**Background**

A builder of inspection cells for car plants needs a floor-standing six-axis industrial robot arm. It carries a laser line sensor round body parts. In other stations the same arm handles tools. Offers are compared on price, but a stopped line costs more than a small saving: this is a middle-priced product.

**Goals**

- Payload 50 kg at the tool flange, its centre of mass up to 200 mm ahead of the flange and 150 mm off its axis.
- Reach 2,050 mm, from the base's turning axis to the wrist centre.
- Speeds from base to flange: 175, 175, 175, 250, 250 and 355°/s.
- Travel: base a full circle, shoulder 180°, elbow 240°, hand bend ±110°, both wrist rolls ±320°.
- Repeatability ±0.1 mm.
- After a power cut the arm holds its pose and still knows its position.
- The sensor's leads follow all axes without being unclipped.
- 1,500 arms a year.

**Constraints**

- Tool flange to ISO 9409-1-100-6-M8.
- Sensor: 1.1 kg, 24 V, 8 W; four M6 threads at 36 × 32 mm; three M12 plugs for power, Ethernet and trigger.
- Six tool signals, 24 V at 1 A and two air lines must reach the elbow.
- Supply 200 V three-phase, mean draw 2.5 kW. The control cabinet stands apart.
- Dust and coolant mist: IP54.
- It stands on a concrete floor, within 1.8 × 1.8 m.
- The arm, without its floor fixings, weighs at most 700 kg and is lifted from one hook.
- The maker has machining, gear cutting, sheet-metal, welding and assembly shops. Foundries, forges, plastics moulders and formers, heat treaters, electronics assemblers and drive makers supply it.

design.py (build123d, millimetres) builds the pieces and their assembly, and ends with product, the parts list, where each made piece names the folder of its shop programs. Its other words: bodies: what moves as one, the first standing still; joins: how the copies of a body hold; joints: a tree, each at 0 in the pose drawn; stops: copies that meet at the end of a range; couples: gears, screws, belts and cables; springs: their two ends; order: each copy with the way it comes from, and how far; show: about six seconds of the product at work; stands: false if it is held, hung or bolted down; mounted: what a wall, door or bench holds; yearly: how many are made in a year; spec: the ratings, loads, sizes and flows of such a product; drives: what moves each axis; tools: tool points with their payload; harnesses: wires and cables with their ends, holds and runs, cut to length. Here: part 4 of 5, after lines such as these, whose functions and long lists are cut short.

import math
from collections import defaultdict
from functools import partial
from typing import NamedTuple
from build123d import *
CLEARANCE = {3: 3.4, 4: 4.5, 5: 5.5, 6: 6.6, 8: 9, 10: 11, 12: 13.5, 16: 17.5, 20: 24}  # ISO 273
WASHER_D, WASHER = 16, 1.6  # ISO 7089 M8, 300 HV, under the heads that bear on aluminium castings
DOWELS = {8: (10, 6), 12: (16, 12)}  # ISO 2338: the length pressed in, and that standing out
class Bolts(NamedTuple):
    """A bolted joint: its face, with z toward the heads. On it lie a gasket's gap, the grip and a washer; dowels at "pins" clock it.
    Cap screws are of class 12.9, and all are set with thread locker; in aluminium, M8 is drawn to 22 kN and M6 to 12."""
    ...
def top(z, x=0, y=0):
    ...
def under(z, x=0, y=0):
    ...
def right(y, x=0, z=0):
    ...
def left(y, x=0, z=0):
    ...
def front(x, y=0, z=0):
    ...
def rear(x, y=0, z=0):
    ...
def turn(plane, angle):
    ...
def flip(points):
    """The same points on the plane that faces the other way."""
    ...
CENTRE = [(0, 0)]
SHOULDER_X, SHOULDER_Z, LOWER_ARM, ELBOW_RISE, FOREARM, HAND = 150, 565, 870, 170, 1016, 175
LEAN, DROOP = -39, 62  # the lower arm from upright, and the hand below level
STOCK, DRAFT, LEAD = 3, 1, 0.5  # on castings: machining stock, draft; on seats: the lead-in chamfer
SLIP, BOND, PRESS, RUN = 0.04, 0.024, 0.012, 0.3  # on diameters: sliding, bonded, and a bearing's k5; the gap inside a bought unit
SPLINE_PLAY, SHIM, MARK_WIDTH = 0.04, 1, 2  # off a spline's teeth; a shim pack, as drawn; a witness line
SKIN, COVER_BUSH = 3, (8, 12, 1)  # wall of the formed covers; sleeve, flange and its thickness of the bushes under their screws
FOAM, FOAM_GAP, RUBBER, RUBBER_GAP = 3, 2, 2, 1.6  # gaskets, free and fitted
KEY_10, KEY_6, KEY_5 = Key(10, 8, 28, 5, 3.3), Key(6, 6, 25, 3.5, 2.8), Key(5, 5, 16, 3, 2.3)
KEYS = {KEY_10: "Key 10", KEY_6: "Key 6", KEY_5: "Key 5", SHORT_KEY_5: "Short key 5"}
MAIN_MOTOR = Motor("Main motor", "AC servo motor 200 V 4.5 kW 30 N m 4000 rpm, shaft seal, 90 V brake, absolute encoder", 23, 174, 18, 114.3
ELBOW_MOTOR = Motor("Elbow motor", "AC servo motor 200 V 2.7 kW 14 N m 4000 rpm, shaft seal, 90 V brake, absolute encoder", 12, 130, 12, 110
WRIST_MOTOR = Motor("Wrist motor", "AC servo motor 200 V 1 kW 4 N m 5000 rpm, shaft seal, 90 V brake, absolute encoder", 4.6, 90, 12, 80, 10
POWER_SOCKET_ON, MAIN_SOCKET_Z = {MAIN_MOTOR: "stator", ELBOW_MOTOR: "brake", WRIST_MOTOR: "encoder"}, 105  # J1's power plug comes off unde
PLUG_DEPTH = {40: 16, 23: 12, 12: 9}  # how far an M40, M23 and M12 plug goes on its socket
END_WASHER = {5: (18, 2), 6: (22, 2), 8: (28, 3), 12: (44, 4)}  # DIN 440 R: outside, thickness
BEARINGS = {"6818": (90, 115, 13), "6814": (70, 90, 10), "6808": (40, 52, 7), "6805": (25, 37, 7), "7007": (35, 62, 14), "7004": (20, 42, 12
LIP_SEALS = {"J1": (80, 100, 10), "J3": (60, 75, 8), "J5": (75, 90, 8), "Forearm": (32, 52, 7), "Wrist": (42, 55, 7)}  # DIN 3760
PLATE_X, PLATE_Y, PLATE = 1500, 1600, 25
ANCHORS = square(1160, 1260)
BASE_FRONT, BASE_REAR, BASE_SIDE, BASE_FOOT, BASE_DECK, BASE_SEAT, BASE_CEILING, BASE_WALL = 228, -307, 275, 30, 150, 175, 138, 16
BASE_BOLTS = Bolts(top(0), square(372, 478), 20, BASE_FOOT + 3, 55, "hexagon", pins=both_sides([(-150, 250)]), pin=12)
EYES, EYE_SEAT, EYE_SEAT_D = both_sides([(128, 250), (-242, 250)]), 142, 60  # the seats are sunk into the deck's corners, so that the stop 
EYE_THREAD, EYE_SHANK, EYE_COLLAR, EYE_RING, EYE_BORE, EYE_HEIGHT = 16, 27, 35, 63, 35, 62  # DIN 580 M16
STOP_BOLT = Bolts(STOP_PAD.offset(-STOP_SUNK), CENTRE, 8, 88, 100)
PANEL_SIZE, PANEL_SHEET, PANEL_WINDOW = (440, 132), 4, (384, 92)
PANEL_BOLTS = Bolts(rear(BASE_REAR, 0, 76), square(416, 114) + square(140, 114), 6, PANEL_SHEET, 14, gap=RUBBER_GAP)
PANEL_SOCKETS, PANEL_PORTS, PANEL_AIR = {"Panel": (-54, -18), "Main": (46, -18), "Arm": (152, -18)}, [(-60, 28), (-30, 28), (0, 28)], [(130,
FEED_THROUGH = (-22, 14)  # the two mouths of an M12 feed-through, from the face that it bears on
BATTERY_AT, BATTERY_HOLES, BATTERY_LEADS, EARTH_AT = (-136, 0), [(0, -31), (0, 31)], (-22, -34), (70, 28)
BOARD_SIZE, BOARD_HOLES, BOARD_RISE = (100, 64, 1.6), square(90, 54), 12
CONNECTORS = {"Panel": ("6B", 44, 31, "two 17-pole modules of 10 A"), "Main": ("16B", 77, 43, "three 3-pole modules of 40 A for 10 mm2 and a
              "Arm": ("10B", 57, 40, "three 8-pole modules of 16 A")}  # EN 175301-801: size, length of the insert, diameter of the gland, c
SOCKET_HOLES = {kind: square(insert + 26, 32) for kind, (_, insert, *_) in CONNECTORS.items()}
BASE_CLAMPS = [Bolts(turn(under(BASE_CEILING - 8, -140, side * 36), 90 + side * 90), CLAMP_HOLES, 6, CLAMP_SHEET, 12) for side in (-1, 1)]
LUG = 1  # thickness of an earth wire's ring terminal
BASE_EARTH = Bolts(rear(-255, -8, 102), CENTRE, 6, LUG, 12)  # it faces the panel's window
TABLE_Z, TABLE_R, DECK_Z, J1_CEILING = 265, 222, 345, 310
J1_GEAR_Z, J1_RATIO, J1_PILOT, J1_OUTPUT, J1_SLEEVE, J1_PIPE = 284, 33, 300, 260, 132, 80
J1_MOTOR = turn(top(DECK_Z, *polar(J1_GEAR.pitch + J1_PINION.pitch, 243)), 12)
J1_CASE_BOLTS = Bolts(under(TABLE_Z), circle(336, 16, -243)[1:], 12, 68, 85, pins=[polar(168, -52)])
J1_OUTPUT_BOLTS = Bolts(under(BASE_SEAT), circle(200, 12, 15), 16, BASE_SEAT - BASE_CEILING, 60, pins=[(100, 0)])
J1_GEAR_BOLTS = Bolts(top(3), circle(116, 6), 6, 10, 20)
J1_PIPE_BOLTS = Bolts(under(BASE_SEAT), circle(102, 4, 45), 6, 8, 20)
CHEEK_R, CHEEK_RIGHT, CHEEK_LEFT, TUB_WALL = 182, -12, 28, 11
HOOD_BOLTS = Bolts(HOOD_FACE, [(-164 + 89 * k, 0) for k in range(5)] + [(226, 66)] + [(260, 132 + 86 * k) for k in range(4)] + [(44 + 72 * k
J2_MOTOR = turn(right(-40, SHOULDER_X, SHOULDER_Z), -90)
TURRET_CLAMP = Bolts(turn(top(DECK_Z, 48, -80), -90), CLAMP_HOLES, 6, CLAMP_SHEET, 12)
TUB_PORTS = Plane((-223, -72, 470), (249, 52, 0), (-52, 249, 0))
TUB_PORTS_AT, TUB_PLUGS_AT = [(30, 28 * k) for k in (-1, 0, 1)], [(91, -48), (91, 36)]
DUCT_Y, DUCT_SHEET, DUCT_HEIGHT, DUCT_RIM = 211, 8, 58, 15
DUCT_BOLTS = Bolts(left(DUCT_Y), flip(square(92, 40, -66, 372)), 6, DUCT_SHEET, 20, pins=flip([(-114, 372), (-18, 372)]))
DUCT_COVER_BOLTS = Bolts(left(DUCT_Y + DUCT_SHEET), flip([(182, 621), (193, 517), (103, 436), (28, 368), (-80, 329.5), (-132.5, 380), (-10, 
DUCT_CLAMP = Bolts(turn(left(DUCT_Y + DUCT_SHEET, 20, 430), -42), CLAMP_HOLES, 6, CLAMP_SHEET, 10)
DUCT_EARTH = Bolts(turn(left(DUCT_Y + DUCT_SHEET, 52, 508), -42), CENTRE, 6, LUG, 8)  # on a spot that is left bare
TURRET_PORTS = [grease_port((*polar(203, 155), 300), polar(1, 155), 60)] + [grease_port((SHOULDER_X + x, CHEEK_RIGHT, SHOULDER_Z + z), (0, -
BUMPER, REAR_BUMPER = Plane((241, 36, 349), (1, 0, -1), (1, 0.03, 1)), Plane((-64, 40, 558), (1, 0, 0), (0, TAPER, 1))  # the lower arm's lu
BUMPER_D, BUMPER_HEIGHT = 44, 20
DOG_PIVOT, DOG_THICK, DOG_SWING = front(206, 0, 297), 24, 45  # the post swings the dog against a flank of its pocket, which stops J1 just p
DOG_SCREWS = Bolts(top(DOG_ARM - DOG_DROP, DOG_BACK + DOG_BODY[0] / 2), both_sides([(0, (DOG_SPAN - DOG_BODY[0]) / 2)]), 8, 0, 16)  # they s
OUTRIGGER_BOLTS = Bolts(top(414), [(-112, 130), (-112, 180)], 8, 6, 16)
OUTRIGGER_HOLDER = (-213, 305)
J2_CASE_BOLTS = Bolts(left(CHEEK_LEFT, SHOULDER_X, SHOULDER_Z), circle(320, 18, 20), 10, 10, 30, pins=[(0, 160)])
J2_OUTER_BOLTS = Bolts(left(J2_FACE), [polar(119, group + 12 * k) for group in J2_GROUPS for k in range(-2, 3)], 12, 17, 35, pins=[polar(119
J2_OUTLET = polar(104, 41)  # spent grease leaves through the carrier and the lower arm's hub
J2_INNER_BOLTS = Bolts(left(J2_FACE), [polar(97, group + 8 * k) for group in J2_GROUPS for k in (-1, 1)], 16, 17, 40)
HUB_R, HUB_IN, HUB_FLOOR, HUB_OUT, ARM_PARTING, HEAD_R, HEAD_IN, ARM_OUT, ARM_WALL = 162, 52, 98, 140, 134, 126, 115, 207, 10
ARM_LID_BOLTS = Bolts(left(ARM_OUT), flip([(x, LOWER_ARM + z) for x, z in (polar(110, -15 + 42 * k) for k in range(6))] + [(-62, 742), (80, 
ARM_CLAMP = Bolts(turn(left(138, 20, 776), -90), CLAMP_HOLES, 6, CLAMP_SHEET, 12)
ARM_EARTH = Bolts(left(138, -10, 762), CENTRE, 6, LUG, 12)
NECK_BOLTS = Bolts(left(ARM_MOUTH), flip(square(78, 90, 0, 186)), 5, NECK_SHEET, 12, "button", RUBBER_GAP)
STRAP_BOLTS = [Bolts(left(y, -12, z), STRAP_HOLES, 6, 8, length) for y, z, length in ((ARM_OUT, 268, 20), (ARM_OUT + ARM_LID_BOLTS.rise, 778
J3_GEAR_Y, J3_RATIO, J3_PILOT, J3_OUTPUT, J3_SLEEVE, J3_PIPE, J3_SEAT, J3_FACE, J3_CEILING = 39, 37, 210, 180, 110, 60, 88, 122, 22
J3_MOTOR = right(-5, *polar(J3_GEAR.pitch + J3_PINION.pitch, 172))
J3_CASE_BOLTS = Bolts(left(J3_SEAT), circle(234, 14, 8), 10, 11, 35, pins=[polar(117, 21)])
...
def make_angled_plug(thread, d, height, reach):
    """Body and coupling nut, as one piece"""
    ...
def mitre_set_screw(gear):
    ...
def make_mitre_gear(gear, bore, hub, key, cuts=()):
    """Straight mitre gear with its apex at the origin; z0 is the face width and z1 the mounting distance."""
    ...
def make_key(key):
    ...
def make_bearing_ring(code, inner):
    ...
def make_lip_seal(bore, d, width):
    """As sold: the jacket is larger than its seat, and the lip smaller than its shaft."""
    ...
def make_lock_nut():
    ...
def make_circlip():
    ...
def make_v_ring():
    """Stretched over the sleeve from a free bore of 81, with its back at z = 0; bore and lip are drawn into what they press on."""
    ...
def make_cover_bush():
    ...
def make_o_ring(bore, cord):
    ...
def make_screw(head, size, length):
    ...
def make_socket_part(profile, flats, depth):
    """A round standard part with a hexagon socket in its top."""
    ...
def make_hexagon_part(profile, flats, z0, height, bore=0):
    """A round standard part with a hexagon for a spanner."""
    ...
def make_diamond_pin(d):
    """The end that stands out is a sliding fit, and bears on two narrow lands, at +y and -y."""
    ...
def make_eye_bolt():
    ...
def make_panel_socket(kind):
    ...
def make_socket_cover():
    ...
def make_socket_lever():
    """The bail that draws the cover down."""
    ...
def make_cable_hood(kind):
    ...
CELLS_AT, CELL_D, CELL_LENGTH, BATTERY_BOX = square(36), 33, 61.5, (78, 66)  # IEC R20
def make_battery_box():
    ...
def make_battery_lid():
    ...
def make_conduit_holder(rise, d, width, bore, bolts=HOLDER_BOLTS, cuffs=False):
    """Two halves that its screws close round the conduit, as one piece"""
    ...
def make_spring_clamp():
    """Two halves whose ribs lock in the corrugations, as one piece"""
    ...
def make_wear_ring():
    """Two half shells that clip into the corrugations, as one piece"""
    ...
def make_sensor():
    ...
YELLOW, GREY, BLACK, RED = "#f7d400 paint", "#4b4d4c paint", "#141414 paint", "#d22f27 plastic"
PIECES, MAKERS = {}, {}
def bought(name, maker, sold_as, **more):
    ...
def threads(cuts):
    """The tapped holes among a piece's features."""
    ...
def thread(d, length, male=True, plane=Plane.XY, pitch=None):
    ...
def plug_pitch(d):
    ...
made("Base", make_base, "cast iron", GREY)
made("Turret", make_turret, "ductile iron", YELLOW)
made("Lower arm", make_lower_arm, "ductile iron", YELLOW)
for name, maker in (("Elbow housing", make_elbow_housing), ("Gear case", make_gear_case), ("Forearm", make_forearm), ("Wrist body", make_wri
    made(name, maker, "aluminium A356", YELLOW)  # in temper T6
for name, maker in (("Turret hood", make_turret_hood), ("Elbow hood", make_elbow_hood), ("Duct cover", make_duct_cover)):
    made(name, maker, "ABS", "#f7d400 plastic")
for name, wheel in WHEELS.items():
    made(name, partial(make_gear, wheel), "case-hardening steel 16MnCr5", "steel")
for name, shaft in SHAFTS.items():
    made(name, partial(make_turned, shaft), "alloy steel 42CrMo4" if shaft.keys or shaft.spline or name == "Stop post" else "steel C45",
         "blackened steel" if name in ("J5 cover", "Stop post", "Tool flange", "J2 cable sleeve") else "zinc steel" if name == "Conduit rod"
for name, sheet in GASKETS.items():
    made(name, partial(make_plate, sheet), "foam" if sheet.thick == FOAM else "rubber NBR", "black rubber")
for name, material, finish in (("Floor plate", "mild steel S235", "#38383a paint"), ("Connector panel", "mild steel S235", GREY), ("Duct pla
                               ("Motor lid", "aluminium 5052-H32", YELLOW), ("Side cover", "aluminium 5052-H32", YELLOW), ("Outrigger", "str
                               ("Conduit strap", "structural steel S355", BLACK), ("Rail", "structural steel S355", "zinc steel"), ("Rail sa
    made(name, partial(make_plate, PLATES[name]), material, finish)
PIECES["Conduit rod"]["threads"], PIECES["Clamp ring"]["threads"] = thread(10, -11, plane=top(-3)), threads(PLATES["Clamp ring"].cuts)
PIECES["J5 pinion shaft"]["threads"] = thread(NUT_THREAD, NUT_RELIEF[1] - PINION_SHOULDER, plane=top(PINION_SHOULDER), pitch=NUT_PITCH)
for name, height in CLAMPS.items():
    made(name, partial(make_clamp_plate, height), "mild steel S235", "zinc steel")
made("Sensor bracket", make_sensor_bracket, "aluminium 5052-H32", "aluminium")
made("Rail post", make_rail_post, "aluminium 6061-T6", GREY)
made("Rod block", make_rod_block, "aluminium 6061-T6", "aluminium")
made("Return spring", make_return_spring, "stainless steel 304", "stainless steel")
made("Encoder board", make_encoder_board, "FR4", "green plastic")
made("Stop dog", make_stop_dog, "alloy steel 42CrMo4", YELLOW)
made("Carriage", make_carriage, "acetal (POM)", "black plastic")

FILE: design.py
for axis, unit in REDUCERS.items():
    for part_name, maker, shaft, kg in zip(("case", "carrier", "input"), (partial(make_reducer_case, unit), partial(make_reducer_carrier, unit), make_j2_input_gear if axis == "J2" else partial(make_reducer_input, unit)), (unit.case, unit.carrier, unit.input), unit.kg):
        bought(f"{axis} reducer {part_name}", maker, unit.sold_as, material="steel", finish="blackened steel" if part_name == "case" else "steel", grams=1000 * kg, threads=threads([*shaft.cuts, *unit.ports * (part_name == "case")]))
    bought(axis + " main bearing", partial(make_ball_row, *unit.balls[:2], unit.crossed), unit.sold_as, material="steel", finish="steel")
    if unit.input_balls:
        bought(axis + " input bearing", partial(make_ball_row, *unit.input_balls[:2]), unit.sold_as, material="steel", finish="steel")
for m in (MAIN_MOTOR, ELBOW_MOTOR, WRIST_MOTOR):
    power, signal = (thread(d, PLUG_DEPTH[d], plane=face, pitch=plug_pitch(d)) for d, face in zip((m.plug, 12), motor_sockets(m)))
    for part_name, maker, share, finish, tapped in (("stator", make_motor_stator, 0.56, BLACK, []), ("rotor", make_motor_rotor, 0.22, "steel", threads(rotor_thread(m))), ("bearing", make_motor_bearing, 0.01, "steel", []),
                                                    ("brake", make_motor_brake, 0.17, BLACK, []), ("encoder", make_motor_encoder, 0.03, RED, signal)):
        bought(f"{m.name} {part_name}", partial(maker, m), m.sold_as, material="steel", finish=finish, grams=round(1000 * m.kg * share), threads=power * (POWER_SOCKET_ON[m] == part_name) + tapped)
for d, sold_as, grams in ((40, "servo power and brake plug, 6 pins, 630 V 70 A", 260), (23, "servo power and brake plug, 6 pins, 630 V 28 A", 70), (12, "encoder plug, 8 pins, screened", 25)):
    bought(f"Plug M{d}", partial(make_angled_plug, d, *PLUGS[d]), f"angled M{d} {sold_as}", material="zinc", finish="nickel", grams=grams, threads=thread(d, PLUG_DEPTH[d] + 1, False, pitch=plug_pitch(d)))
for name, gear, grams in (("J5 mitre gear", J5_BEVEL, 205), ("J5 mitre pinion", J5_BEVEL_PINION, 285)):
    bought(name, partial(make_mitre_gear, gear, 30, 43, KEY_5, [mitre_set_screw(gear)]), f"case-hardened, ground mitre gear, module 2, {gear.teeth} teeth, bore 30 with keyway, mounting distance {gear.z1}",
           material="steel", finish="steel", grams=grams, threads=threads([mitre_set_screw(gear)]))
bought("J6 mitre gear", partial(make_mitre_gear, J6_BEVEL, MITRE_BORE, 24, KEY_5), "case-hardened, ground mitre gear, module 1.5, 24 teeth, bore 14 with keyway", material="steel", finish="steel", grams=60)
for code, size in BEARINGS.items():
    kind = "angular-contact ball bearing {} A, 30 degrees, of a pair matched for light preload" if code.startswith("7") else "deep-groove ball bearing {}"
    for ring in ("inner", "outer"):
        bought(f"Bearing {code} {ring}", partial(make_bearing_ring, code, ring == "inner"), "BEARING 6805" if code == "6805" else (kind + " ({} x {} x {})").format(code, *size), material="steel", finish="steel")
bought("Pilot bearing", partial(turned, tube(15, 24, 0, 5)), "BEARING 6802", material="steel", finish="steel")
bought("Needle bearing", partial(turned, [(7.51, 0), (9, 0), (9, NEEDLE_WIDTH - NEEDLE_CUP), (12.03, NEEDLE_WIDTH - NEEDLE_CUP), (12.03, NEEDLE_WIDTH), (7.51, NEEDLE_WIDTH)]),
       "drawn-cup needle bearing HK 1812 with inner ring (15 x 24 x 12.5)", material="steel", finish="steel")
bought("Steady bearing", partial(turned, tube(J6_SHAFT_D + 0.03, STEADY_SIZE[0] + 0.03, 0, STEADY_SIZE[1])), "sealed, greased drawn-cup needle bearing HK 1616-2RS (16 x 22 x 16)", material="steel", finish="steel")
bought("J6 lip seal", partial(turned, [(8.6, 0), (ROD_SEAL_D / 2 + 0.1, 0), (ROD_SEAL_D / 2 + 0.1, 4), (10, 4), (10, 1.2), (9.2, 1.2), (8.6, 3.6), (J6_SHAFT_D / 2 - 0.2, 3.2)]), "shaft seal 16 x 22 x 4 FKM", material="rubber FKM", finish="black rubber")
bought("Lock nut", make_lock_nut, "bearing lock nut KMK 7, M35x1.5, with its own locking insert", material="steel", finish="blackened steel", threads=thread(NUT_THREAD, NUT_WIDTH, False, pitch=NUT_PITCH))
bought("Circlip", make_circlip, "circlip DIN 472 42 x 1.75", material="spring steel", finish="blackened steel", flexible=True)
bought("V-ring", make_v_ring, "V-ring shaft seal V-90 A, NBR", material="rubber NBR", finish="black rubber")
bought("Cover bush", make_cover_bush, "flanged compression limiter for M6, 8 x 5", material="steel", finish="zinc steel")
for axis, size in LIP_SEALS.items():
    compound = "FKM" if axis in FOREARM_SEALS else "NBR"
    bought(axis + " lip seal", partial(make_lip_seal, *size), "shaft seal DIN 3760 A {} x {} x {} {}".format(*size, compound), material="rubber " + compound, finish="black rubber")
for size, (d, thick) in END_WASHER.items():
    bought(f"End washer M{size}", partial(turned, tube(CLEARANCE[size], d, 0, thick)), f"washer DIN 440 R M{size}", material="steel", finish="zinc steel")
for key, name in KEYS.items():
    bought(name, partial(make_key, key), "parallel key DIN 6885 A {} x {} x {}".format(*key), material="steel", finish="steel")
for name, d in (("Sealing washer", 9.5), ("Wide sealing washer", 18)):
    bought(name, partial(turned, tube(5, d, 0, LIP_GAP)), f"self-adhesive sealing washer M5, {d} x 1, EPDM", material="rubber EPDM", finish="black rubber")
bought("Washer M20", partial(turned, tube(21, 37, 0, 3)), "ISO7089 M20")
bought("Washer M8", partial(turned, tube(8.4, WASHER_D, 0, WASHER)), "ISO7089 M8", finish="blackened steel")
for d, lengths in DOWELS.items():
    bought(f"Dowel {d}", partial(turned, [(0, 0), (d / 2, 0, LEAD), (d / 2, sum(lengths), LEAD), (0, sum(lengths))]), f"ISO2338 {d}x{sum(lengths)}")
    bought(f"Diamond pin {d}", partial(make_diamond_pin, d), f"diamond locating dowel pin {d} m6 x {sum(lengths)}, hardened and ground", material="steel", finish="steel")
bought("Standoff", partial(turned, tube(3, 4.2, 0, BOARD_RISE)), f"STANDOFF M3x{BOARD_RISE}")
for d, length in ((8, 8), (5, 6)):
    bought(f"Set screw M{d}", partial(make_socket_part, [(0, -length), (d / 2, -length, 0.6), (d / 2, 0), (0, 0)], d / 2, 2.5), f"ISO4026 M{d}x{length}")
bought("Anchor", partial(make_hexagon_part, [(0, -PLATE), (10, -PLATE), (10, 0), (20, 0), (20, 3), (10, 3), (10, 30, 1), (0, 30)], 30, 3, 16), "concrete anchor bolt M20 with nut and washer", material="steel", finish="zinc steel")
bought("Eye bolt", make_eye_bolt, f"lifting eye bolt DIN 580 M{EYE_THREAD}", material="steel", finish="zinc steel", threads=thread(EYE_THREAD, -EYE_SHANK))
bought("Shoulder screw", partial(make_socket_part, [(0, -16), (5, -16, 0.6), (5, 0), (easy(12), 0), (easy(12), 25), (9, 25), (9, 34, 1), (0, 34)], 6, 5), "shoulder screw ISO 7379 12 x 25 M10", material="steel", finish=YELLOW, threads=thread(10, -16))
bought("Screw plug", partial(make_socket_part, [(0, -8), (4, -8, 0.6), (4, 0), (6, 0), (6, 3, LEAD), (0, 3)], 4, 4), "screw plug DIN 908 M8x1 with sealing coat", material="steel", finish="blackened steel", threads=thread(8, -8, pitch=1))
bought("Grease plug", partial(make_socket_part, [(0, -8), (4, -8, 0.6), (4, 0), (0, 0)], 4, 4), "taper plug DIN 906 M8x1", material="steel", finish="blackened steel", threads=thread(8, -8, pitch=1))
bought("Stop buffer", partial(turned, [(0, -10), (4, -10), (4, 0), (20, 0), (20, 12, 2), (0, 12)]), "rubber buffer 40 x 12 with M8 stud", material="rubber NR", finish="black rubber", grams=30, threads=thread(8, -10))
bought("Bumper", partial(turned, [(0, -15), (5, -15), (5, 0), (BUMPER_D / 2, 0), (BUMPER_D / 2, BUMPER_HEIGHT, 3), (0, BUMPER_HEIGHT)]), "rubber buffer 44 x 20 with M10 stud", material="rubber NR", finish="black rubber", grams=60, threads=thread(10, -15))
HOODS = {"Panel": "Cable hood", "Main": "Main cable hood", "Arm": "Arm cable hood"}
for kind, (size, insert, _, modules) in CONNECTORS.items():
    for name, maker, grams in ((kind + " socket", make_panel_socket, 3 * insert), (HOODS[kind], make_cable_hood, 4 * insert)):
        bought(name, partial(maker, kind), f"heavy-duty connector size {size}, IP65, with locking lever, leading earth contacts and {modules}", material="aluminium", finish="#9a9c9a paint", grams=grams)
SENSOR_SOCKETS = {"Bulkhead socket": "A", "Data socket": "D", "Trigger socket": "B"}  # IEC 61076-2-101 codings, so that no plug fits another's socket
for name, coding in SENSOR_SOCKETS.items():
    bought(name, partial(make_hexagon_part, tube(0, 12, *FEED_THROUGH), 17, 0, 5), f"M12 panel feed-through, {coding}-coded, 4 pins, screened, for a plug on each side", material="brass", finish="nickel", grams=26, threads=thread(12, FEED_THROUGH[0], pitch=1))
for name, maker, material, finish in (("Socket cover", make_socket_cover, "aluminium", "#9a9c9a paint"), ("Socket lever", make_socket_lever, "PA6", "black plastic")):
    bought(name, maker, PIECES["Panel socket"]["bought"], material=material, finish=finish)
bought("Air fitting", partial(make_hexagon_part, [(0, -16), (6, -16), (6, 14), (0, 14)], 17, 0, 6, 4), "push-in bulkhead fitting 6 mm, M12x1", material="brass", finish="nickel", grams=20, threads=thread(12, -16, pitch=1))
bought("Bulkhead nut", partial(make_hexagon_part, tube(0, 16, 0, 6), 18, 0, 6, 12), "ISO4035 M12x1")
bought("Earth nut", partial(make_hexagon_part, tube(0, 9, 0, 5.2), 10, 0, 5.2, 6), "ISO4032 M6")
bought("Battery box", make_battery_box, "battery box for four D cells, with lid", material="ABS", finish="black plastic", grams=120, threads=thread(4, -12, False, top(BATTERY_BOX[1])))
bought("Battery lid", make_battery_lid, "lid of the battery box", material="ABS", finish="black plastic", grams=25)
bought("Cell", partial(turned, tube(0, CELL_D, 0, CELL_LENGTH)), "alkaline D cell LR20 1.5 V", material="steel", finish="#b08d3c paint", grams=140)
bought("Conduit holder", partial(make_conduit_holder, HOLDER_RISE, 83, 36, CONDUIT_D), "conduit clamp NW 40", material="PA6", finish="black plastic", grams=130)
bought("Cuffed holder", partial(make_conduit_holder, HOLDER_RISE, 83, 36, CONDUIT_D, cuffs=True), "swivel conduit holder NW 40, whose cuffed sleeve turns with the conduit", material="PA6", finish="black plastic", grams=210)

bought("Conduit guide", partial(make_conduit_holder, GUIDE_RISE, GUIDE_D, GUIDE_WIDTH, 64, GUIDE_BOLTS), "sliding conduit holder NW 40", material="PA6", finish="black plastic", grams=260)
bought("Spring clamp", make_spring_clamp, "conduit clamp NW 40 with spring seat", material="PA6", finish="black plastic", grams=340)
bought("Wear ring", make_wear_ring, "two-part wear ring for conduit NW 40", material="TPU", finish="black plastic", grams=45)
bought("Sensor", make_sensor, "laser line sensor 24 V 8 W, with M12 sockets: A-coded for power, D-coded for Ethernet, B-coded for the trigger", material="aluminium", finish=BLACK, grams=1100, threads=threads(SENSOR_BOLTS.tapped("screws", face=Plane.XY)))

# ---------------------------------------------------------------- where each copy sits, what it moves with, and how it gets there

BASE = Pos(0, 0, PLATE)  # the turret stands at J1 = 0, in the same frame
ARM = BASE * Pos(SHOULDER_X, 0, SHOULDER_Z) * Rot(0, LEAN, 0)
ELBOW = ARM * Pos(0, 0, LOWER_ARM) * Rot(0, -LEAN, 0)
ROLL = ELBOW * Pos(0, 0, ELBOW_RISE)
WRIST = ROLL * Pos(FOREARM, 0, 0)
SWING = WRIST * Rot(0, DROOP, 0)
PLACES, BODIES, JOINS, JOINTS, COUPLES, MOTORS, MITRES, PLUG_ENDS = defaultdict(list), defaultdict(list, base=[]), [], [], [], {}, {}, {}


def on(frame, plane):
    return frame * plane.location


def spot(frame, *local):
    return [round(v, 3) for v in (frame * Pos(*local or (0, 0, 0))).position]


def way(frame, *local):
    return [round(v, 6) for v in (frame * Pos(*local or (0, 0, 1))).position - frame.position]


def place_of(copy):
    piece, _, number = copy.rpartition("-")
    return PLACES[piece][int(number) - 1]


def fit(piece, body, place):
    """One more copy of a piece; gives its name."""
    PLACES[piece].append(place)
    BODIES[body].append(f"{piece}-{len(PLACES[piece])}")
    return BODIES[body][-1]


def put(copies, travel, sign=1, along=None):
    """A step of the order: copies come down their own z axis, or up it."""
    copies = [copies] if isinstance(copies, str) else list(copies)
    return {"put": copies, "from": along or way(place_of(copies[0]), 0, 0, sign), "travel": travel}


def singly(step):
    return [{**step, "put": [copy]} for copy in step["put"]]


def first(*copies):
    return {"put": list(copies)}


def aside(name, steps, along, travel):
    return [{"group": name, "steps": steps}, {"put": ["@" + name], "from": along, "travel": travel}]


def pattern(piece, body, place, points):
    return [fit(piece, body, place * Pos(u, v)) for u, v in points]


def screws(bolts, frame, body):
    kind, standard = {"cap": ("Screw", "ISO4762"), "button": ("Button screw", "ISO7380"), "hexagon": ("Bolt", "ISO4017")}[bolts.head]
    size = f"M{bolts.size}x{bolts.length}"
    piece = bought(f"{kind} {size}", partial(make_screw, bolts.head, bolts.size, bolts.length), f"{standard} {size}", finish="blackened steel")
    return put(pattern(piece, body, on(frame, bolts.face.offset(bolts.rise)), bolts.at), bolts.length + 2)


def washers(bolts, frame, body):
    return put(pattern("Washer M8", body, on(frame, bolts.face.offset(bolts.grip)), bolts.at), 20)


def dowels(bolts, frame, body, host, diamond=True):
    """A joint's dowels, pressed into the piece that has its threads. The last is a diamond pin, which is relieved toward the other dowel, or toward the pilot."""
    floor, plain = on(frame, bolts.face.offset(-DOWELS[bolts.pin][0])), bolts.pins[:-1] if diamond else bolts.pins
    copies = pattern(f"Dowel {bolts.pin}", body, floor, plain)
    if diamond:
        span = Vector(bolts.pins[-1]) - Vector((plain or CENTRE)[0])
        copies.append(fit(f"Diamond pin {bolts.pin}", body, on(floor, Plane(Vector(bolts.pins[-1]), span, (0, 0, 1)))))
    return put([pressed(copy, host) for copy in copies], 30)


def bolted(piece, bolts, frame, body, travel=40):
    """A piece that is drawn on its joint face, and its screws."""
    return [put(fit(piece, body, on(frame, bolts.seat)), travel), screws(bolts, frame, body)]


def shim(bore, d, place, body, sign=-1, travel=45):
    """A shim pack, made up on assembly: behind a mitre gear it sets backlash and contact, and behind a bearing it takes up the end float."""
    piece = bought(f"Shim {bore}x{d}", partial(turned, tube(bore + 0.1, d - 0.2, 0, SHIM)), f"shim rings {bore} x {d}, pack of 0.5 to 1.5 in steps of 0.05", material="steel", finish="steel")
    return put(fit(piece, body, place), travel, sign)


def pressed(copy, host):
    JOINS.append([copy, host, "press"])
    return copy


def bearing(code, place, inner, shaft, outer, bonded_in=None):
    """Both rings, on their bodies. The inner one is pressed on its shaft; the outer one is shut in from both sides, or set with retaining compound."""
    rings = [pressed(fit(f"Bearing {code} inner", inner, place), shaft), fit(f"Bearing {code} outer", outer, place)]
    if bonded_in:
        JOINS.append([rings[1], bonded_in, "glue"])
    return rings


def o_ring(bore, cord, face, frame, body, travel=80):
    piece = bought(f"O-ring {bore}x{cord}", partial(make_o_ring, bore, cord), f"ORING {bore}x{cord}", material="rubber NBR")
    return put(fit(piece, body, on(frame, face.offset(-0.3 * cord))), travel)


def grease_plugs(ports, frame, body):
    """Each bath has its inlet on one side of the reducer and its outlet on the other, so new grease drives the old through it."""
    return [put(fit("Grease plug", body, on(frame, port.plane.offset(-1.5))), 14) for port in ports]


def keyed(seat, place, body, end=-1):
    """A key comes from one end of its shaft and drops into its seat."""
    return {"put": [fit(KEYS[seat[1]], body, on(place, key_floor(*seat)))], "path": [way(place, seat[1].seat + 0.3, 0, 0), way(place, 0, 0, 25 * end)]}


def end_screw(size, length, place, body):
    return bolted(f"End washer M{size}", Bolts(Plane.XY, CENTRE, size, END_WASHER[size][1], length), place, body, 20)


def hinge(name, parent, body, place, **more):
    JOINTS.append({"name": name, "type": "hinge", "on": parent, "moves": body, "at": spot(place), "axis": way(place), **more})


def follows(name, drive, ratio, follower, driver, **more):
    COUPLES.append({"follows": name, "drive": drive, "ratio": ratio, "between": [follower, driver], **more})


def in_mesh(place, gear, mate_place, mate):
    """Turns a gear about its axis until it meshes with its mate; gives its place, and its turns for one of the mate."""
    axis, mate_axis = Vector(way(place)), Vector(way(mate_place))
    if abs(axis.dot(mate_axis)) > 0.5:
        across = place.position - mate_place.position
        contact = mate_place.position + (across - mate_axis * across.dot(mate_axis)).normalized() * mate.pitch
    else:
        contact = place.position + (axis + mate_axis) * gear.pitch
    bearing_of = lambda frame: math.degrees(math.atan2(*spot(frame.inverse(), *contact)[1::-1]))
    ratio = math.copysign(mate.teeth / gear.teeth, axis.cross(contact - place.position).dot(mate_axis.cross(contact - mate_place.position)))
    return place * Rot(0, 0, (bearing_of(place) - ratio * bearing_of(mate_place) + 180 / gear.teeth) % (360 / gear.teeth)), ratio


def reducer(axis, case, carrier, input_place, parent, sign):
    """A reducer's parts and its O-rings; case and carrier are each a body and a place."""
    unit, shaft = REDUCERS[axis], axis + " input"
    parts = [fit(axis + " reducer case", *case), fit(axis + " reducer carrier", *carrier), fit(axis + " reducer input", shaft, input_place)]
    parts += [fit(axis + " main bearing", carrier[0], carrier[1] * Pos(0, 0, z)) for z in unit.balls[2]]
    parts += [fit(axis + " input bearing", carrier[0], carrier[1] * Pos(0, 0, z)) for rows in unit.input_balls[2:] for z in rows]
    hinge(shaft, parent, shaft, input_place)
    follows(shaft, axis, sign * unit.ratio, parts[2], parts[case[0] == parent], unit=True)
    return [first(*parts), *[o_ring(*ring, *case[::-1]) for ring in unit.case_rings], *[o_ring(*ring, *carrier[::-1]) for ring in unit.carrier_rings], *grease_plugs(unit.ports, *case[::-1])]


def motor(axis, m, seat, link, rotor, shaft, races=()):
    """A motor's parts, its O-ring and its key."""
    parts = [fit(f"{m.name} {name}", link, seat) for name in ("stator", "brake", "encoder")] + [fit(m.name + " rotor", shaft, rotor)]
    parts += [fit(m.name + " bearing", (races or [link])[k], seat * Pos(0, 0, z)) for k, z in zip((0, -1), motor_bearing(m)[3])]
    MOTORS[axis] = [parts[0], parts[3]]
    return [first(*parts), o_ring(*motor_ring(m), seat, link), keyed((m.shaft, m.key, -(m.shoulder + m.reach) / 2), rotor, shaft)]


def geared(bodies, link, place, ratio, follower, mate, drives):
    """Hinges a shaft, and couples it to its mate."""
    for parent, body, drive in zip([link, *bodies], bodies, drives):
        sense = round(Vector(way(place_of(mate))).dot(Vector(next(j["axis"] for j in JOINTS if j["name"] == drive))))
        hinge(body, parent, body, place)
        follows(body, drive, ratio * sense, follower, mate)


def geared_motor(axis, m, seat, link, mate, drives, screw, travel):
    """A motor with its pinion, built aside and bolted down in mesh with the gear "mate"."""
    pinion, shaft, races = WHEELS[axis + " pinion"].gear, axis + " rotor", [f"{axis} motor bearing {k + 1}" for k in range(len(drives) - 1)]
    rotor, ratio = in_mesh(seat, pinion, place_of(mate), WHEELS[mate[:-2]].gear)
    geared([*races, shaft], link, seat, ratio, axis + " pinion-1", mate, drives)
    steps = [*motor(axis, m, seat, link, rotor, shaft, races), put(fit(axis + " pinion", shaft, rotor), 60, -1), *end_screw(m.end_screw, screw, on(rotor, under(pinion.z0 + SUNK[axis])), shaft)]
    return [*aside(axis + " motor", steps, way(seat), travel), screws(motor_bolts(m, Plane.XY), seat, link)]


def plugs(axis, m, link, angles=(0, 0), ways=(None, None)):
    """A motor's two plugs, each spout turned by its angle; in a tight place a plug comes in sideways, along its way. Notes where the cables leave them."""
    steps = []
    for size, pins, face, angle, onward, kind in zip((m.plug, 12), (6, 8), motor_sockets(m), angles, ways, "PE"):
        seat, (d, height, reach), pull = place_of(MOTORS[axis][0]), PLUGS[size], PLUG_DEPTH[size] + 1
        place, host = on(seat, turn(face, angle)), MOTORS[axis][0].replace("stator", POWER_SOCKET_ON[m] if kind == "P" else "encoder")
        copy = fit(f"Plug M{size}", link, place)
        PLUG_ENDS[axis + kind] = {"on": host, "drawn": copy, "by": f"M{size} {pins}", "at": spot(place, reach, 0, height - d / 2), "out": way(place, 1, 0, 0), "keyed": "by marker sleeves"}
        steps.append({"put": [copy], "path": [way(place, 0, 0, pull), way(seat, *onward)]} if onward else put(copy, pull))
    return steps


def socket(kind, place, body, length, *parts):
    return [put([fit(piece, body, place) for piece in (kind + " socket", *parts)], 40), screws(Bolts(Plane.XY, SOCKET_HOLES[kind], 4, 4, length), place, body)]


def sensor_sockets(body, place, points):
    return [fit(piece, body, place * Pos(*at)) for piece, at in zip(SENSOR_SOCKETS, points)]


# The six axes. J2 passes +120 only on a riser or hung up, as the elbow meets the floor there.
# J3's range is that between forearm and lower arm, -80 to +190; the controller counts it from level, where with J2 it covers -160 to +280
DRAWN_OUT = {"return": RETURN_TRAVEL}  # on the way to their ends, J3, J4 and J5 draw the conduit's carriage forward
hinge("J1", "base", "turret", on(BASE, top(TABLE_Z - 40)), range=[-180, 180])
hinge("J2", "turret", "lower arm", on(ARM, left(CHEEK_LEFT)), range=[-90 - LEAN, 135 - LEAN])
hinge("J3", "lower arm", "elbow", on(ELBOW, right(J3_SEAT)), range=[-80 - LEAN, 190 - LEAN], after=DRAWN_OUT)
hinge("J4", "elbow", "forearm", on(ROLL, front(CASE_FRONT + 30)), range=[-360, 360], after=DRAWN_OUT)
hinge("J5", "forearm", "swing", on(WRIST, right(-70)), range=[DROOP - 125, DROOP + 125], after={"return": J5_DRAW})
hinge("J6", "swing", "flange", on(SWING, front(SWING_FRONT + 25)), range=[-360, 360])
hinge("dog", "turret", "dog", on(BASE, DOG_PIVOT.offset(12)), range=[-DOG_SWING, DOG_SWING], holds_by="load")  # the load is the stop post, which swings it aside; its weight brings it back


def pedestal():
    """The turret, upside down on the bench, takes the J1 reducer, the pipe, and the base with its stop post."""
    seat, gear = on(BASE, J1_CASE_BOLTS.face), on(BASE, top(J1_GEAR_Z))
    unit = [*reducer("J1", ("turret", seat), ("base", seat), seat, "turret", -1), dowels(J1_OUTPUT_BOLTS, BASE, "base", "J1 reducer carrier-1"), put(fit("J1 centre gear", "J1 input", gear), 30), screws(J1_GEAR_BOLTS, gear, "J1 input"),
            put(bearing("6818", on(BASE, top(J1_CEILING)), "J1 input", "J1 centre gear-1", "turret", "Turret-1"), 30)]
    return [first(fit("Turret", "turret", BASE)), put(pressed(fit("J1 lip seal", "turret", on(BASE, under(J1_CEILING + 26))), "Turret-1"), 90),
            dowels(J1_CASE_BOLTS, BASE, "turret", "Turret-1"), *aside("J1 reducer", unit, way(seat), 90), screws(J1_CASE_BOLTS, BASE, "turret"), *bolted("J1 cable pipe", J1_PIPE_BOLTS, BASE, "base", 180),
            *aside("base", [first(fit("Base", "base", BASE)), *bolted("Stop post", STOP_BOLT, BASE, "base", 45)], way(seat), 90), screws(J1_OUTPUT_BOLTS, BASE, "base"),
            *[step for clamp in BASE_CLAMPS for step in bolted("Long clamp plate", clamp, BASE, "base", 140)]]


def foundation():
    seats, pivot, dog = on(BASE, top(EYE_SEAT)), on(BASE, DOG_PIVOT), BASE * Pos(DOG_PIVOT.origin)
    return [first(fit("Floor plate", "base", Pos(0, 0, 0))), put(pattern("Anchor", "base", BASE, ANCHORS), 40), dowels(BASE_BOLTS, BASE, "base", "Floor plate-1"), *aside("pedestal", pedestal(), [0, 0, 1], 60),
            *singly(put(pattern("Washer M20", "base", on(BASE, top(BASE_FOOT)), BASE_BOLTS.at), 30)), *singly(screws(BASE_BOLTS, BASE, "base")), *singly(put(pattern("Eye bolt", "base", seats, EYES), EYE_SHANK + 5)),
            *aside("stop dog", [first(fit("Stop dog", "dog", dog)), screws(DOG_SCREWS, dog, "dog")], way(pivot), 60), put(fit("Shoulder screw", "turret", pivot), 50),
            *[put(fit("Bumper", "turret", on(BASE, seat)), 18) for seat in (BUMPER, REAR_BUMPER)], *grease_plugs(TURRET_PORTS, BASE, "turret"), *bolted("Clamp plate", TURRET_CLAMP, BASE, "turret", 330),
            put(sensor_sockets("turret", on(BASE, TUB_PORTS), TUB_PORTS_AT), 25), put(pattern("Screw plug", "turret", on(BASE, TUB_PORTS), TUB_PLUGS_AT), 12),
            *geared_motor("J1", MAIN_MOTOR, on(BASE, J1_MOTOR), "turret", "J1 centre gear-1", ["J1 input"], 25, 400)]


def shoulder():
    seat, flange = on(BASE, J2_CASE_BOLTS.face), on(BASE, J2_MOTOR)
    shaft = seat * Rot(0, 0, 90)
    unit = [*reducer("J2", ("turret", seat), ("lower arm", on(ARM, left(CHEEK_LEFT))), shaft, "turret", 1), dowels(J2_OUTER_BOLTS, ARM, "lower arm", "J2 reducer carrier-1")]
    return [dowels(J2_CASE_BOLTS, BASE, "turret", "Turret-1"), *aside("J2 reducer", unit, way(seat), 80), screws(J2_CASE_BOLTS, BASE, "turret"),
            *aside("J2 motor", motor("J2", MAIN_MOTOR, flange, "turret", flange, "J2 input"), way(flange), 250), screws(motor_bolts(MAIN_MOTOR, J2_MOTOR), BASE, "turret"),
            screws(Bolts(top(-23), CENTRE, 12, 50, 70), shaft, "J2 input"),
            put(fit("Lower arm", "lower arm", ARM), 200, along=way(seat)), screws(J2_OUTER_BOLTS, ARM, "lower arm"), screws(J2_INNER_BOLTS, ARM, "lower arm"),
            put(fit("Screw plug", "lower arm", on(ARM, left(HUB_FLOOR - 1)) * Pos(*J2_OUTLET)), 60)]


def elbow():
    seat, carrier, gear = on(ELBOW, J3_CASE_BOLTS.face), on(ARM, left(J3_SEAT, 0, LOWER_ARM)), on(ELBOW, right(J3_GEAR_Y))
    unit = [*reducer("J3", ("elbow", seat), ("lower arm", carrier), seat, "elbow", -1), dowels(J3_OUTPUT_BOLTS, ARM, "lower arm", "J3 reducer carrier-1"), put(fit("J3 centre gear", "J3 input", gear), 30), screws(J3_GEAR_BOLTS, gear, "J3 input"),
            put(bearing("6814", on(ELBOW, right(J3_CEILING)), "J3 input", "J3 centre gear-1", "elbow", "Elbow housing-1"), 30)]
    steps = [first(fit("Elbow housing", "elbow", ELBOW)), put(pressed(fit("J3 lip seal", "elbow", on(ELBOW, left(J3_CEILING - 20))), "Elbow housing-1"), 120),
             dowels(CASE_BOLTS._replace(face=ELBOW_JOINT, pins=CASE_DOWELS), ELBOW, "elbow", "Elbow housing-1"), dowels(J3_CASE_BOLTS, ELBOW, "elbow", "Elbow housing-1"),
             *aside("J3 reducer", unit, way(seat), 110), screws(J3_CASE_BOLTS, ELBOW, "elbow"), *bolted("J3 cable pipe", J3_PIPE_BOLTS, ARM, "lower arm", 140),
             *geared_motor("J3", ELBOW_MOTOR, on(ELBOW, J3_MOTOR), "elbow", "J3 centre gear-1", ["J3 input"], 20, 280), *bolted("Elbow clamp plate", ELBOW_CLAMP, ELBOW, "elbow", 210),
             *socket("Panel", on(ELBOW, TOOL_SOCKET), "elbow", 12, "Socket cover", "Socket lever"), put(pattern("Air fitting", "elbow", on(ELBOW, front(ELBOW_FRONT)), AIR_PORTS), 20),
             *grease_plugs(J3_PORTS, ELBOW, "elbow"), screws(HUMP_SCREWS, ELBOW, "elbow")]
    return [*aside("elbow", steps, way(gear), 60), screws(J3_OUTPUT_BOLTS, ARM, "lower arm"), *bolted("Clamp plate", ARM_CLAMP, ARM, "lower arm", 80)]


# The wrist's two trains, each set in mesh from its reducer back toward its motor; mitre gears stand on their common apex.
J5_WHEEL, J6_WHEEL = on(WRIST, right(0)), on(SWING, front(IDLER_X))
TUBE, TUBE_RATIO = in_mesh(on(WRIST, rear(0)), J5_BEVEL, J5_WHEEL, J5_BEVEL)
IDLER, IDLER_RATIO = in_mesh(on(SWING, left(0, IDLER_X)), J6_BEVEL, J6_WHEEL, J6_BEVEL)
CROSS, CROSS_RATIO = in_mesh(on(WRIST, left(0)), SIDE_GEAR, IDLER, IDLER_GEAR)
ROD, ROD_RATIO = in_mesh(on(WRIST, rear(0)), J6_BEVEL, CROSS, J6_BEVEL)


def mitre(piece, gear, seat, place, body, shaft):
    """A mitre gear on its shims: slid over its key, set with retaining compound, and held by a screw; notes the copy under its shaft's body."""
    MITRES[body] = fit(piece, body, place)
    JOINS.append([MITRES[body], shaft, "glue"])
    held = end_screw(5, 10, on(place, under(MITRE_NOSE[gear])), body) if gear is J6_BEVEL else [put(fit("Set screw M5", body, on(place, mitre_set_screw(gear).plane.offset(-0.5 - SLIP / 2))), 10)]
    return [shim(seat[0], seat[0] + 6, place * Pos(0, 0, gear.z1), body), keyed(seat, place_of(shaft), body), put(MITRES[body], 50, -1), *held]


def bevel_shaft(place, body, link, host, *sleeve):
    shaft, seats = fit("Bevel shaft", body, place), SHAFTS["Bevel shaft"].keys
    return [first(shaft), *[put(bearing("7004", place * Pos(0, 0, z), body, shaft, link, host), 50) for z in (PAIR_START, (PAIR_START + PAIR_END) / 2)], *sleeve,
            *mitre("J6 mitre gear", J6_BEVEL, seats[0], place, body, shaft), keyed(seats[1], place, body, 1)]


def cartridge():
    """The J5 pinion shaft on its two bearings, the drive tube that is pressed into it, and the J6 shaft inside both, which a bearing at their joint keeps from whirling."""
    shaft, tube_copy, rod_copy, width = fit("J5 pinion shaft", "J5 tube", TUBE), fit("J5 drive tube", "J5 tube", TUBE), fit("J6 drive shaft", "J6 shaft", ROD), BEARINGS["7007"][2]
    rear_bearing, front_bearing = (put(bearing("7007", TUBE * Pos(0, 0, z), "J5 tube", shaft, "forearm"), 130, -1) for z in (-CARTRIDGE_REAR - width, CARTRIDGE_FRONT))
    spacers = [put(fit(piece, body, TUBE * Pos(0, 0, CARTRIDGE_FRONT + width)), 130, -1) for piece, body in (("Inner spacer", "J5 tube"), ("Outer spacer", "forearm"))]
    rod = [first(rod_copy), put(fit("Pilot bearing", "J6 shaft bearing", ROD * Pos(0, 0, MITRE_BACK + NEEDLE_WIDTH)), 45, -1)]  # the needle bearing's cup shuts it in
    steady, seal, needle = (pressed(fit(piece, "J5 tube", TUBE * Pos(0, 0, z)), host) for piece, z, host in (("Steady bearing", STEADY_AT, shaft), ("J6 lip seal", ROD_SEAL_AT, tube_copy), ("Needle bearing", MITRE_BACK, shaft)))
    return [first(shaft), put(steady, SOCKET_MOUTH - STEADY_AT + 5), put(pressed(tube_copy, shaft), TUBE_SOCKET + 5), put(seal, 25), rear_bearing, *spacers, front_bearing, put(fit("Lock nut", "J5 tube", on(TUBE, under(CARTRIDGE_FRONT))), 55),
            *mitre("J5 mitre pinion", J5_BEVEL_PINION, SHAFTS["J5 pinion shaft"].keys[0], TUBE, "J5 tube", shaft),
            *aside("J6 shaft", rod, way(WRIST, 1, 0, 0), ROD_END), put(needle, 40, -1), *mitre("J6 mitre gear", J6_BEVEL, MITRE_KEY, ROD, "J6 shaft", rod_copy)]


def wrist():
    ring, barrel, nose, side = on(SWING, J5_CASE_BOLTS.face), on(WRIST, J5_CASE_BOLTS.face), on(SWING, J6_CASE_BOLTS.face), way(CROSS)
    housing = [first(fit("Swing housing", "swing", SWING)), *[dowels(bolts, SWING, "swing", "Swing housing-1") for bolts in (J5_CASE_BOLTS, J6_CASE_BOLTS)]]
    trunnion = put(fit("Trunnion", "forearm", on(WRIST, TRUNNION_BOLTS.face)), 70, -1)
    steps = [first(fit("Wrist body", "forearm", WRIST)), dowels(WRIST_BOLTS, WRIST, "forearm", "Wrist body-1"), o_ring(*WRIST_RING, rear(WRIST_JOINT), WRIST, "forearm"), o_ring(*TRUNNION_RING, TRUNNION_BOLTS.face, WRIST, "forearm"),
             *aside("cartridge", cartridge(), way(TUBE), 160), shim(50, 62, TUBE * Pos(0, 0, -CARTRIDGE_REAR), "forearm", 1, 760), *aside("swing housing", housing, way(nose), 160),
             *aside("cross shaft", bevel_shaft(CROSS, "cross shaft", "forearm", "Trunnion-1", trunnion), side, 100), screws(TRUNNION_BOLTS, WRIST, "forearm"),
             put(pressed(fit("J5 lip seal", "swing", on(SWING, left(SIDE_FLOOR - 24))), "Swing housing-1"), 60),
             put(bearing("6814", on(SWING, left(SIDE_FLOOR - 10)), "forearm", "Trunnion-1", "swing", "Swing housing-1"), 50),
             *aside("idler shaft", bevel_shaft(IDLER, "idler shaft", "swing", "Swing housing-1"), side, 100), dowels(J5_OUTPUT_BOLTS, WRIST, "forearm", "Wrist body-1")]
    for k, (piece, body, place, link, host) in enumerate((("Side gear", "cross shaft", CROSS, "forearm", "Trunnion-1"), ("Idler gear", "idler shaft", IDLER, "swing", "Swing housing-1")), 1):
        clip, gear = fit("Circlip", link, place * Pos(0, 0, PAIR_END + SHIM)), fit(piece, body, place * Pos(0, 0, PAIR_END))
        JOINS.extend([[clip, host, "snap"], [gear, f"Bevel shaft-{k}", "glue"]])
        steps += [shim(35, 42, place * Pos(0, 0, PAIR_END), link, 1), put(clip, 35), put(gear, 35), *end_screw(6, 16, place * Pos(0, 0, PAIR_END + SIDE_GEAR.z1), body)]
    j5_unit = [*reducer("J5", ("swing", ring), ("forearm", barrel), barrel, "forearm", -1), *mitre("J5 mitre gear", J5_BEVEL, REDUCERS["J5"].input.keys[0], J5_WHEEL, "J5 input", "J5 reducer input-1")]
    j6_unit = [*reducer("J6", ("swing", nose), ("flange", nose), nose, "swing", 1), *mitre("J6 mitre gear", J6_BEVEL, REDUCERS["J6"].input.keys[0], J6_WHEEL, "J6 input", "J6 reducer input-1"),
               dowels(J6_OUTPUT_BOLTS, SWING, "flange", "J6 reducer carrier-1")]
    geared(["J5 tube"], "forearm", TUBE, TUBE_RATIO, MITRES["J5 tube"], MITRES["J5 input"], ["J5 input"])
    geared(["idler shaft"], "swing", IDLER, IDLER_RATIO, MITRES["idler shaft"], MITRES["J6 input"], ["J6 input"])
    geared(["cross shaft"], "swing", CROSS, CROSS_RATIO, "Side gear-1", "Idler gear-1", ["idler shaft"])
    geared(["J6 shaft bearing", "J6 shaft"], "forearm", ROD, ROD_RATIO, MITRES["J6 shaft"], MITRES["cross shaft"], ["J5", "cross shaft"])
    return [*steps, *bolted("Side cover", SIDE_BOLTS, SWING, "swing"), *grease_plugs(WRIST_PORTS, SWING, "swing"),  # the cover is bedded in flange sealant, which is no piece
            *aside("J5 reducer", j5_unit, way(ring), 90), screws(J5_OUTPUT_BOLTS, WRIST, "forearm"), put(fit("J5 cover", "swing", ring * Pos(0, 0, 7)), 20), screws(J5_CASE_BOLTS, SWING, "swing"),
            put(fit("Screw plug", "swing", ring * Pos(0, 0, 18)), 12), *aside("J6 reducer", j6_unit, way(nose), 40), screws(J6_CASE_BOLTS, SWING, "swing"), *bolted("Tool flange", J6_OUTPUT_BOLTS, SWING, "flange")]


def gear_case():
    """Three gears on the J4 axis, one behind the other, and their motors."""
    seat, gear = on(ROLL, J4_CASE_BOLTS.face), on(ROLL, rear(CASE_REAR - WRIST_PINIONS["J4"].z0))
    j5_gear, j6_gear = (place * Pos(0, 0, FOREARM - CASE_REAR + WRIST_PINIONS[axis].z0) for axis, place in (("J5", TUBE), ("J6", ROD)))
    unit = [*reducer("J4", ("elbow", seat), ("forearm", seat), seat, "elbow", 1), dowels(J4_OUTPUT_BOLTS, ROLL, "forearm", "J4 reducer carrier-1"), put(fit("J4 gear", "J4 input", gear), 30), screws(J4_GEAR_BOLTS, gear, "J4 input"),
            put(bearing("6808", gear * Pos(0, 0, 7), "J5 gear", "J5 gear-1", "J4 input", "J4 gear-1"), 20), put(fit("J5 gear", "J5 gear", j5_gear), 30)]
    on_bearing = [first(fit("J6 gear", "J6 gear", j6_gear)), put(bearing("6805", on(ROLL, front(CASE_SHOULDER)), "J6 gear", "J6 gear-1", "elbow", "Gear case-1"), 20, -1)]
    steps = [first(fit("Gear case", "elbow", ROLL)), *aside("J6 gear", on_bearing, way(seat), 90),
             dowels(J4_CASE_BOLTS, ROLL, "elbow", "Gear case-1"), *aside("J4 reducer", unit, way(seat), 70), screws(J4_CASE_BOLTS, ROLL, "elbow"),
             *grease_plugs(CASE_PORTS, ROLL, "elbow"), put(fit("Bumper", "elbow", on(ROLL, J3_BUMPER)), 18), put(fit("Stop buffer", "elbow", on(ROLL, J3_PAD)), 14)]
    for body, link, shaft, copy in (("J5 gear", "forearm", "J5 tube", "J5 drive tube-1"), ("J6 gear", "J6 shaft bearing", "J6 shaft", "J6 drive shaft-1")):  # each runs in its own bearing; its shaft's spline slides into it
        hinge(body, link, body, place_of(body + "-1"))
        follows(body, shaft, 1, body + "-1", copy)
    for axis, drives, screw in (("J4", ["J4 input"], 40), ("J5", ["J4", "J5 gear"], 30), ("J6", ["J4", "J6 shaft bearing", "J6 gear"], 16)):
        steps += geared_motor(axis, WRIST_MOTOR, on(ROLL, turn(rear(CASE_REAR, *WRIST_MOTORS_AT[axis]), 180)), "elbow", axis + " gear-1", drives, screw, 80)
    return steps

def forearm():
    ahead, wrist_steps = way(ROLL, 1, 0, 0), wrist()
    tube_steps = [first(fit("Forearm", "forearm", ROLL)), *[put(pressed(fit(name + " lip seal", "forearm", on(ROLL, seat.plane.offset(-seat.depth))), "Forearm-1"), 40) for name, seat in FOREARM_SEALS.items()]]
    return [*aside("gear case", gear_case(), ahead, 200), washers(CASE_BOLTS, ROLL, "elbow"), screws(CASE_BOLTS, ROLL, "elbow"),
            *aside("forearm tube", tube_steps, ahead, 30), *singly(washers(J4_OUTPUT_BOLTS, ROLL, "forearm")), *singly(screws(J4_OUTPUT_BOLTS, ROLL, "forearm")),
            *aside("wrist", wrist_steps, ahead, 760), *singly(washers(WRIST_BOLTS, WRIST, "forearm")), *singly(screws(WRIST_BOLTS, WRIST, "forearm"))]


PANEL = on(BASE, PANEL_BOLTS.seat.offset(PANEL_SHEET))
BOARD = on(PANEL, under(-BOARD_RISE, *BATTERY_AT))


def panel():
    box = PANEL * Pos(*BATTERY_AT)
    steps = [first(fit("Connector panel", "base", on(BASE, PANEL_BOLTS.seat))), put([pressed(copy, "Connector panel-1") for copy in pattern("Standoff", "base", on(box, under(0)), BOARD_HOLES)], 16, -1),
             *bolted("Encoder board", Bolts(Plane.XY, BOARD_HOLES, 3, BOARD_SIZE[2], 8), BOARD, "base"), *[step for kind, at in PANEL_SOCKETS.items() for step in socket(kind, PANEL * Pos(*at), "base", 8)],
             put(sensor_sockets("base", PANEL, PANEL_PORTS) + pattern("Air fitting", "base", PANEL, PANEL_AIR), 25), put(pattern("Bulkhead nut", "base", on(PANEL, under(-PANEL_SHEET)), flip(PANEL_PORTS + PANEL_AIR)), 20),
             screws(Bolts(under(-PANEL_SHEET), flip([EARTH_AT]), 6, LUG, 12), PANEL, "base"), put(fit("Earth nut", "base", PANEL * Pos(*EARTH_AT)), 12), *bolted("Battery box", Bolts(Plane.XY, BATTERY_HOLES, 4, 4, 8), box, "base"),
             put(pattern("Cell", "base", box * Pos(0, 0, BATTERY_BOX[1] - CELL_LENGTH), CELLS_AT), 70), *bolted("Battery lid", Bolts(top(BATTERY_BOX[1]), CENTRE, 4, 4, 12), box, "base")]
    return [gasket("Panel", PANEL_BOLTS.face, BASE, "base"), *aside("panel", steps, way(PANEL), 60), screws(PANEL_BOLTS, BASE, "base"), put([fit(HOODS[kind], "base", PANEL * Pos(*at, 29)) for kind, at in PANEL_SOCKETS.items()], 20)]


def gasket(cover, face, frame, body, travel=40):
    return put(fit(cover + " gasket", body, on(frame, face)), travel)


def bushed(piece, bolts, frame, body, travel):
    """A thin cover on its gasket; its screws are tightened on steel bushes, which set the squeeze."""
    return [gasket(piece, bolts.face, frame, body, travel), put(fit(piece, body, on(frame, bolts.seat)), travel), put(pattern("Cover bush", body, on(frame, bolts.face), bolts.at), 8), screws(bolts, frame, body)]


def duct():
    """The duct's plate, on two dowels; its sleeve reaches into the lower arm, and a V-ring shuts the gap between them."""
    eye = on(BASE, left(DUCT_Y, SHOULDER_X, SHOULDER_Z))
    steps = [first(fit("Duct plate", "turret", on(BASE, DUCT_BOLTS.seat))), put(pressed(fit("J2 cable sleeve", "turret", eye), "Duct plate-1"), 35), put(pressed(fit("V-ring", "turret", on(eye, under(0))), "J2 cable sleeve-1"), 30)]
    return [dowels(DUCT_BOLTS, BASE, "turret", "Turret-1"), gasket("Duct plate", DUCT_BOLTS.face.offset(-RUBBER_GAP), BASE, "turret"), *aside("duct", steps, way(eye), 40), screws(DUCT_BOLTS, BASE, "turret"),
            *bolted("Clamp plate", DUCT_CLAMP, BASE, "turret")]


def hood_washers(bolts, height):
    """Self-adhesive rubber washers, on the lip and under the screws' heads; the elbow hood sits between them."""
    copies = pattern("Sealing washer" if height else "Wide sealing washer", "elbow", on(ELBOW, bolts.face.offset(height)), bolts.at)
    JOINS.extend([copy, "Elbow hood-1" if height else "Elbow housing-1", "glue"] for copy in copies)
    return put(copies, 12)


def covers():
    """The plugs, and what shuts the harness in."""
    return [*duct(),
            *plugs("J1", MAIN_MOTOR, "turret", ways=[(0, -240, 0), (0, 0, 200)]), *plugs("J2", MAIN_MOTOR, "turret", (-70, 0), [(0, 0, 250)] * 2), *plugs("J3", ELBOW_MOTOR, "elbow", (90, 0)),
            *plugs("J4", WRIST_MOTOR, "elbow", ways=[(0, 170, 0)] * 2), *plugs("J5", WRIST_MOTOR, "elbow"), *plugs("J6", WRIST_MOTOR, "elbow"),
            screws(BASE_EARTH, BASE, "base"), screws(DUCT_EARTH, BASE, "turret"), screws(ARM_EARTH, ARM, "lower arm"), *panel(), *bushed("Turret hood", HOOD_BOLTS, BASE, "turret", 260), *bushed("Duct cover", DUCT_COVER_BOLTS, BASE, "turret", 70),
            *[step for lid, bolts in (("Neck cover", NECK_BOLTS), ("Arm lid", ARM_LID_BOLTS)) for step in (gasket(lid, bolts.face, ARM, "lower arm"), *bolted(lid, bolts, ARM, "lower arm"))], gasket("Elbow hood", ELBOW_SPLIT, ELBOW, "elbow", 130),
            *[hood_washers(bolts, 0) for bolts in ELBOW_HOOD_BOLTS], put(fit("Elbow hood", "elbow", on(ELBOW, ELBOW_SPLIT)), 130),
            *[step for bolts in ELBOW_HOOD_BOLTS for step in (hood_washers(bolts, LIP_GAP + SKIN), screws(bolts, ELBOW, "elbow"))], *bushed("Motor lid", MOTOR_LID_BOLTS, ELBOW, "elbow", 40)]


RAIL = on(ELBOW, top(RAIL_Z))
CARRIAGE, GUIDE = RAIL * Pos(CLAMP_X, 0, RAIL_SIZE[2]), RAIL * Pos(GUIDE_X, 0, RAIL_SIZE[2]) * Rot(0, 0, 90)
SPRING_SEAT = on(RAIL, front(CLAMP_X + GUIDE_WIDTH / 2 - SPRING_SUNK, 0, RAIL_SIZE[2] + GUIDE_RISE))
JOINTS.append({"name": "return", "type": "slide", "on": "elbow", "moves": "carriage", "at": spot(CARRIAGE), "axis": way(SPRING_SEAT), "range": [0, RETURN_TRAVEL]})  # the conduit draws its clamp forward on the rail, against the spring
RING = on(SWING, turn(front(RING_X), ROD_ANGLE))
ROD_SEAT = on(RING, front(ROD_FOOT, 0, RING_THICK / 2))
BLOCK = ROD_SEAT * Pos(0, 0, ROD_LENGTH - BLOCK_SIZE[2]) * Rot(0, 0, 180 - BLOCK_TURN)
BRACKET = on(SWING, BRACKET_BOLTS.face)
WEAR_RINGS = {"lower arm": Plane((112, 282, 683), z_dir=(-25, -7, 14)), "swing": Plane((627, 196, 1464), z_dir=(20, 1, -17))}


def dress():
    """The sensor, and what leads its conduit up the arm."""
    holder, cuffed = (partial(bolted, piece, HOLDER_BOLTS) for piece in ("Conduit holder", "Cuffed holder"))
    rail = [first(fit("Rail", "elbow", RAIL)), put(fit("Rail saddle", "elbow", RAIL * Pos(0, 0, -SADDLE_BOLTS.grip)), 20, -1), screws(SADDLE_BOLTS, ELBOW, "elbow")]
    JOINS.append(["Clamp ring-1", "J6 reducer case-1", "clamp"])  # the conduit ends on the case, so J6 turns only the thin leads beyond it
    return [*bolted("Outrigger", OUTRIGGER_BOLTS, BASE, "turret", 20), *holder(on(BASE, OUTRIGGER_BOLTS.face) * Pos(*OUTRIGGER_HOLDER, OUTRIGGER_BOLTS.grip) * Rot(0, 0, 90), "turret"),
            *[step for bolts, clamp in zip(STRAP_BOLTS, (holder, cuffed)) for step in bolted("Conduit strap", bolts, ARM, "lower arm") + clamp(on(ARM, bolts.face.offset(bolts.grip)), "lower arm")],
            put(fit("Rail post", "elbow", on(ROLL, POST_BOLTS.face)), 30), *aside("rail", rail, way(RAIL), 30), screws(POST_BOLTS, ROLL, "elbow"),
            put(fit("Carriage", "carriage", CARRIAGE), 100, along=way(RAIL, -1, 0, 0)), screws(CARRIAGE_STOPS, RAIL, "elbow"), *bolted("Spring clamp", CARRIAGE_BOLTS, CARRIAGE, "carriage"),
            put(fit("Return spring", "carriage", SPRING_SEAT), 60), put(fit("Conduit guide", "elbow", GUIDE), 60, along=way(SPRING_SEAT)), screws(GUIDE_BOLTS, GUIDE, "elbow"),
            put(fit("Clamp ring", "swing", RING), 40), screws(RING_BOLT, RING, "swing"), put(fit("Conduit rod", "swing", ROD_SEAT), 20), put(fit("Rod block", "swing", BLOCK), 50),
            put(fit("Set screw M8", "swing", on(BLOCK, right(-ROD_D / 2 - 8, 0, BLOCK_SIZE[2] / 2))), 12), *cuffed(BLOCK * Pos(0, BLOCK_REACH, BLOCK_SIZE[2]) * Rot(0, 0, 180), "swing"),
            dowels(BRACKET_BOLTS, SWING, "flange", "Tool flange-1", diamond=False), *bolted("Sensor bracket", BRACKET_BOLTS, SWING, "flange"), put(fit("Sensor", "flange", on(BRACKET, SENSOR_SEAT)), 20, -1), screws(SENSOR_BOLTS, BRACKET, "flange"),
            *[put(fit("Wear ring", link, seat.location), 20) for link, seat in WEAR_RINGS.items()]]
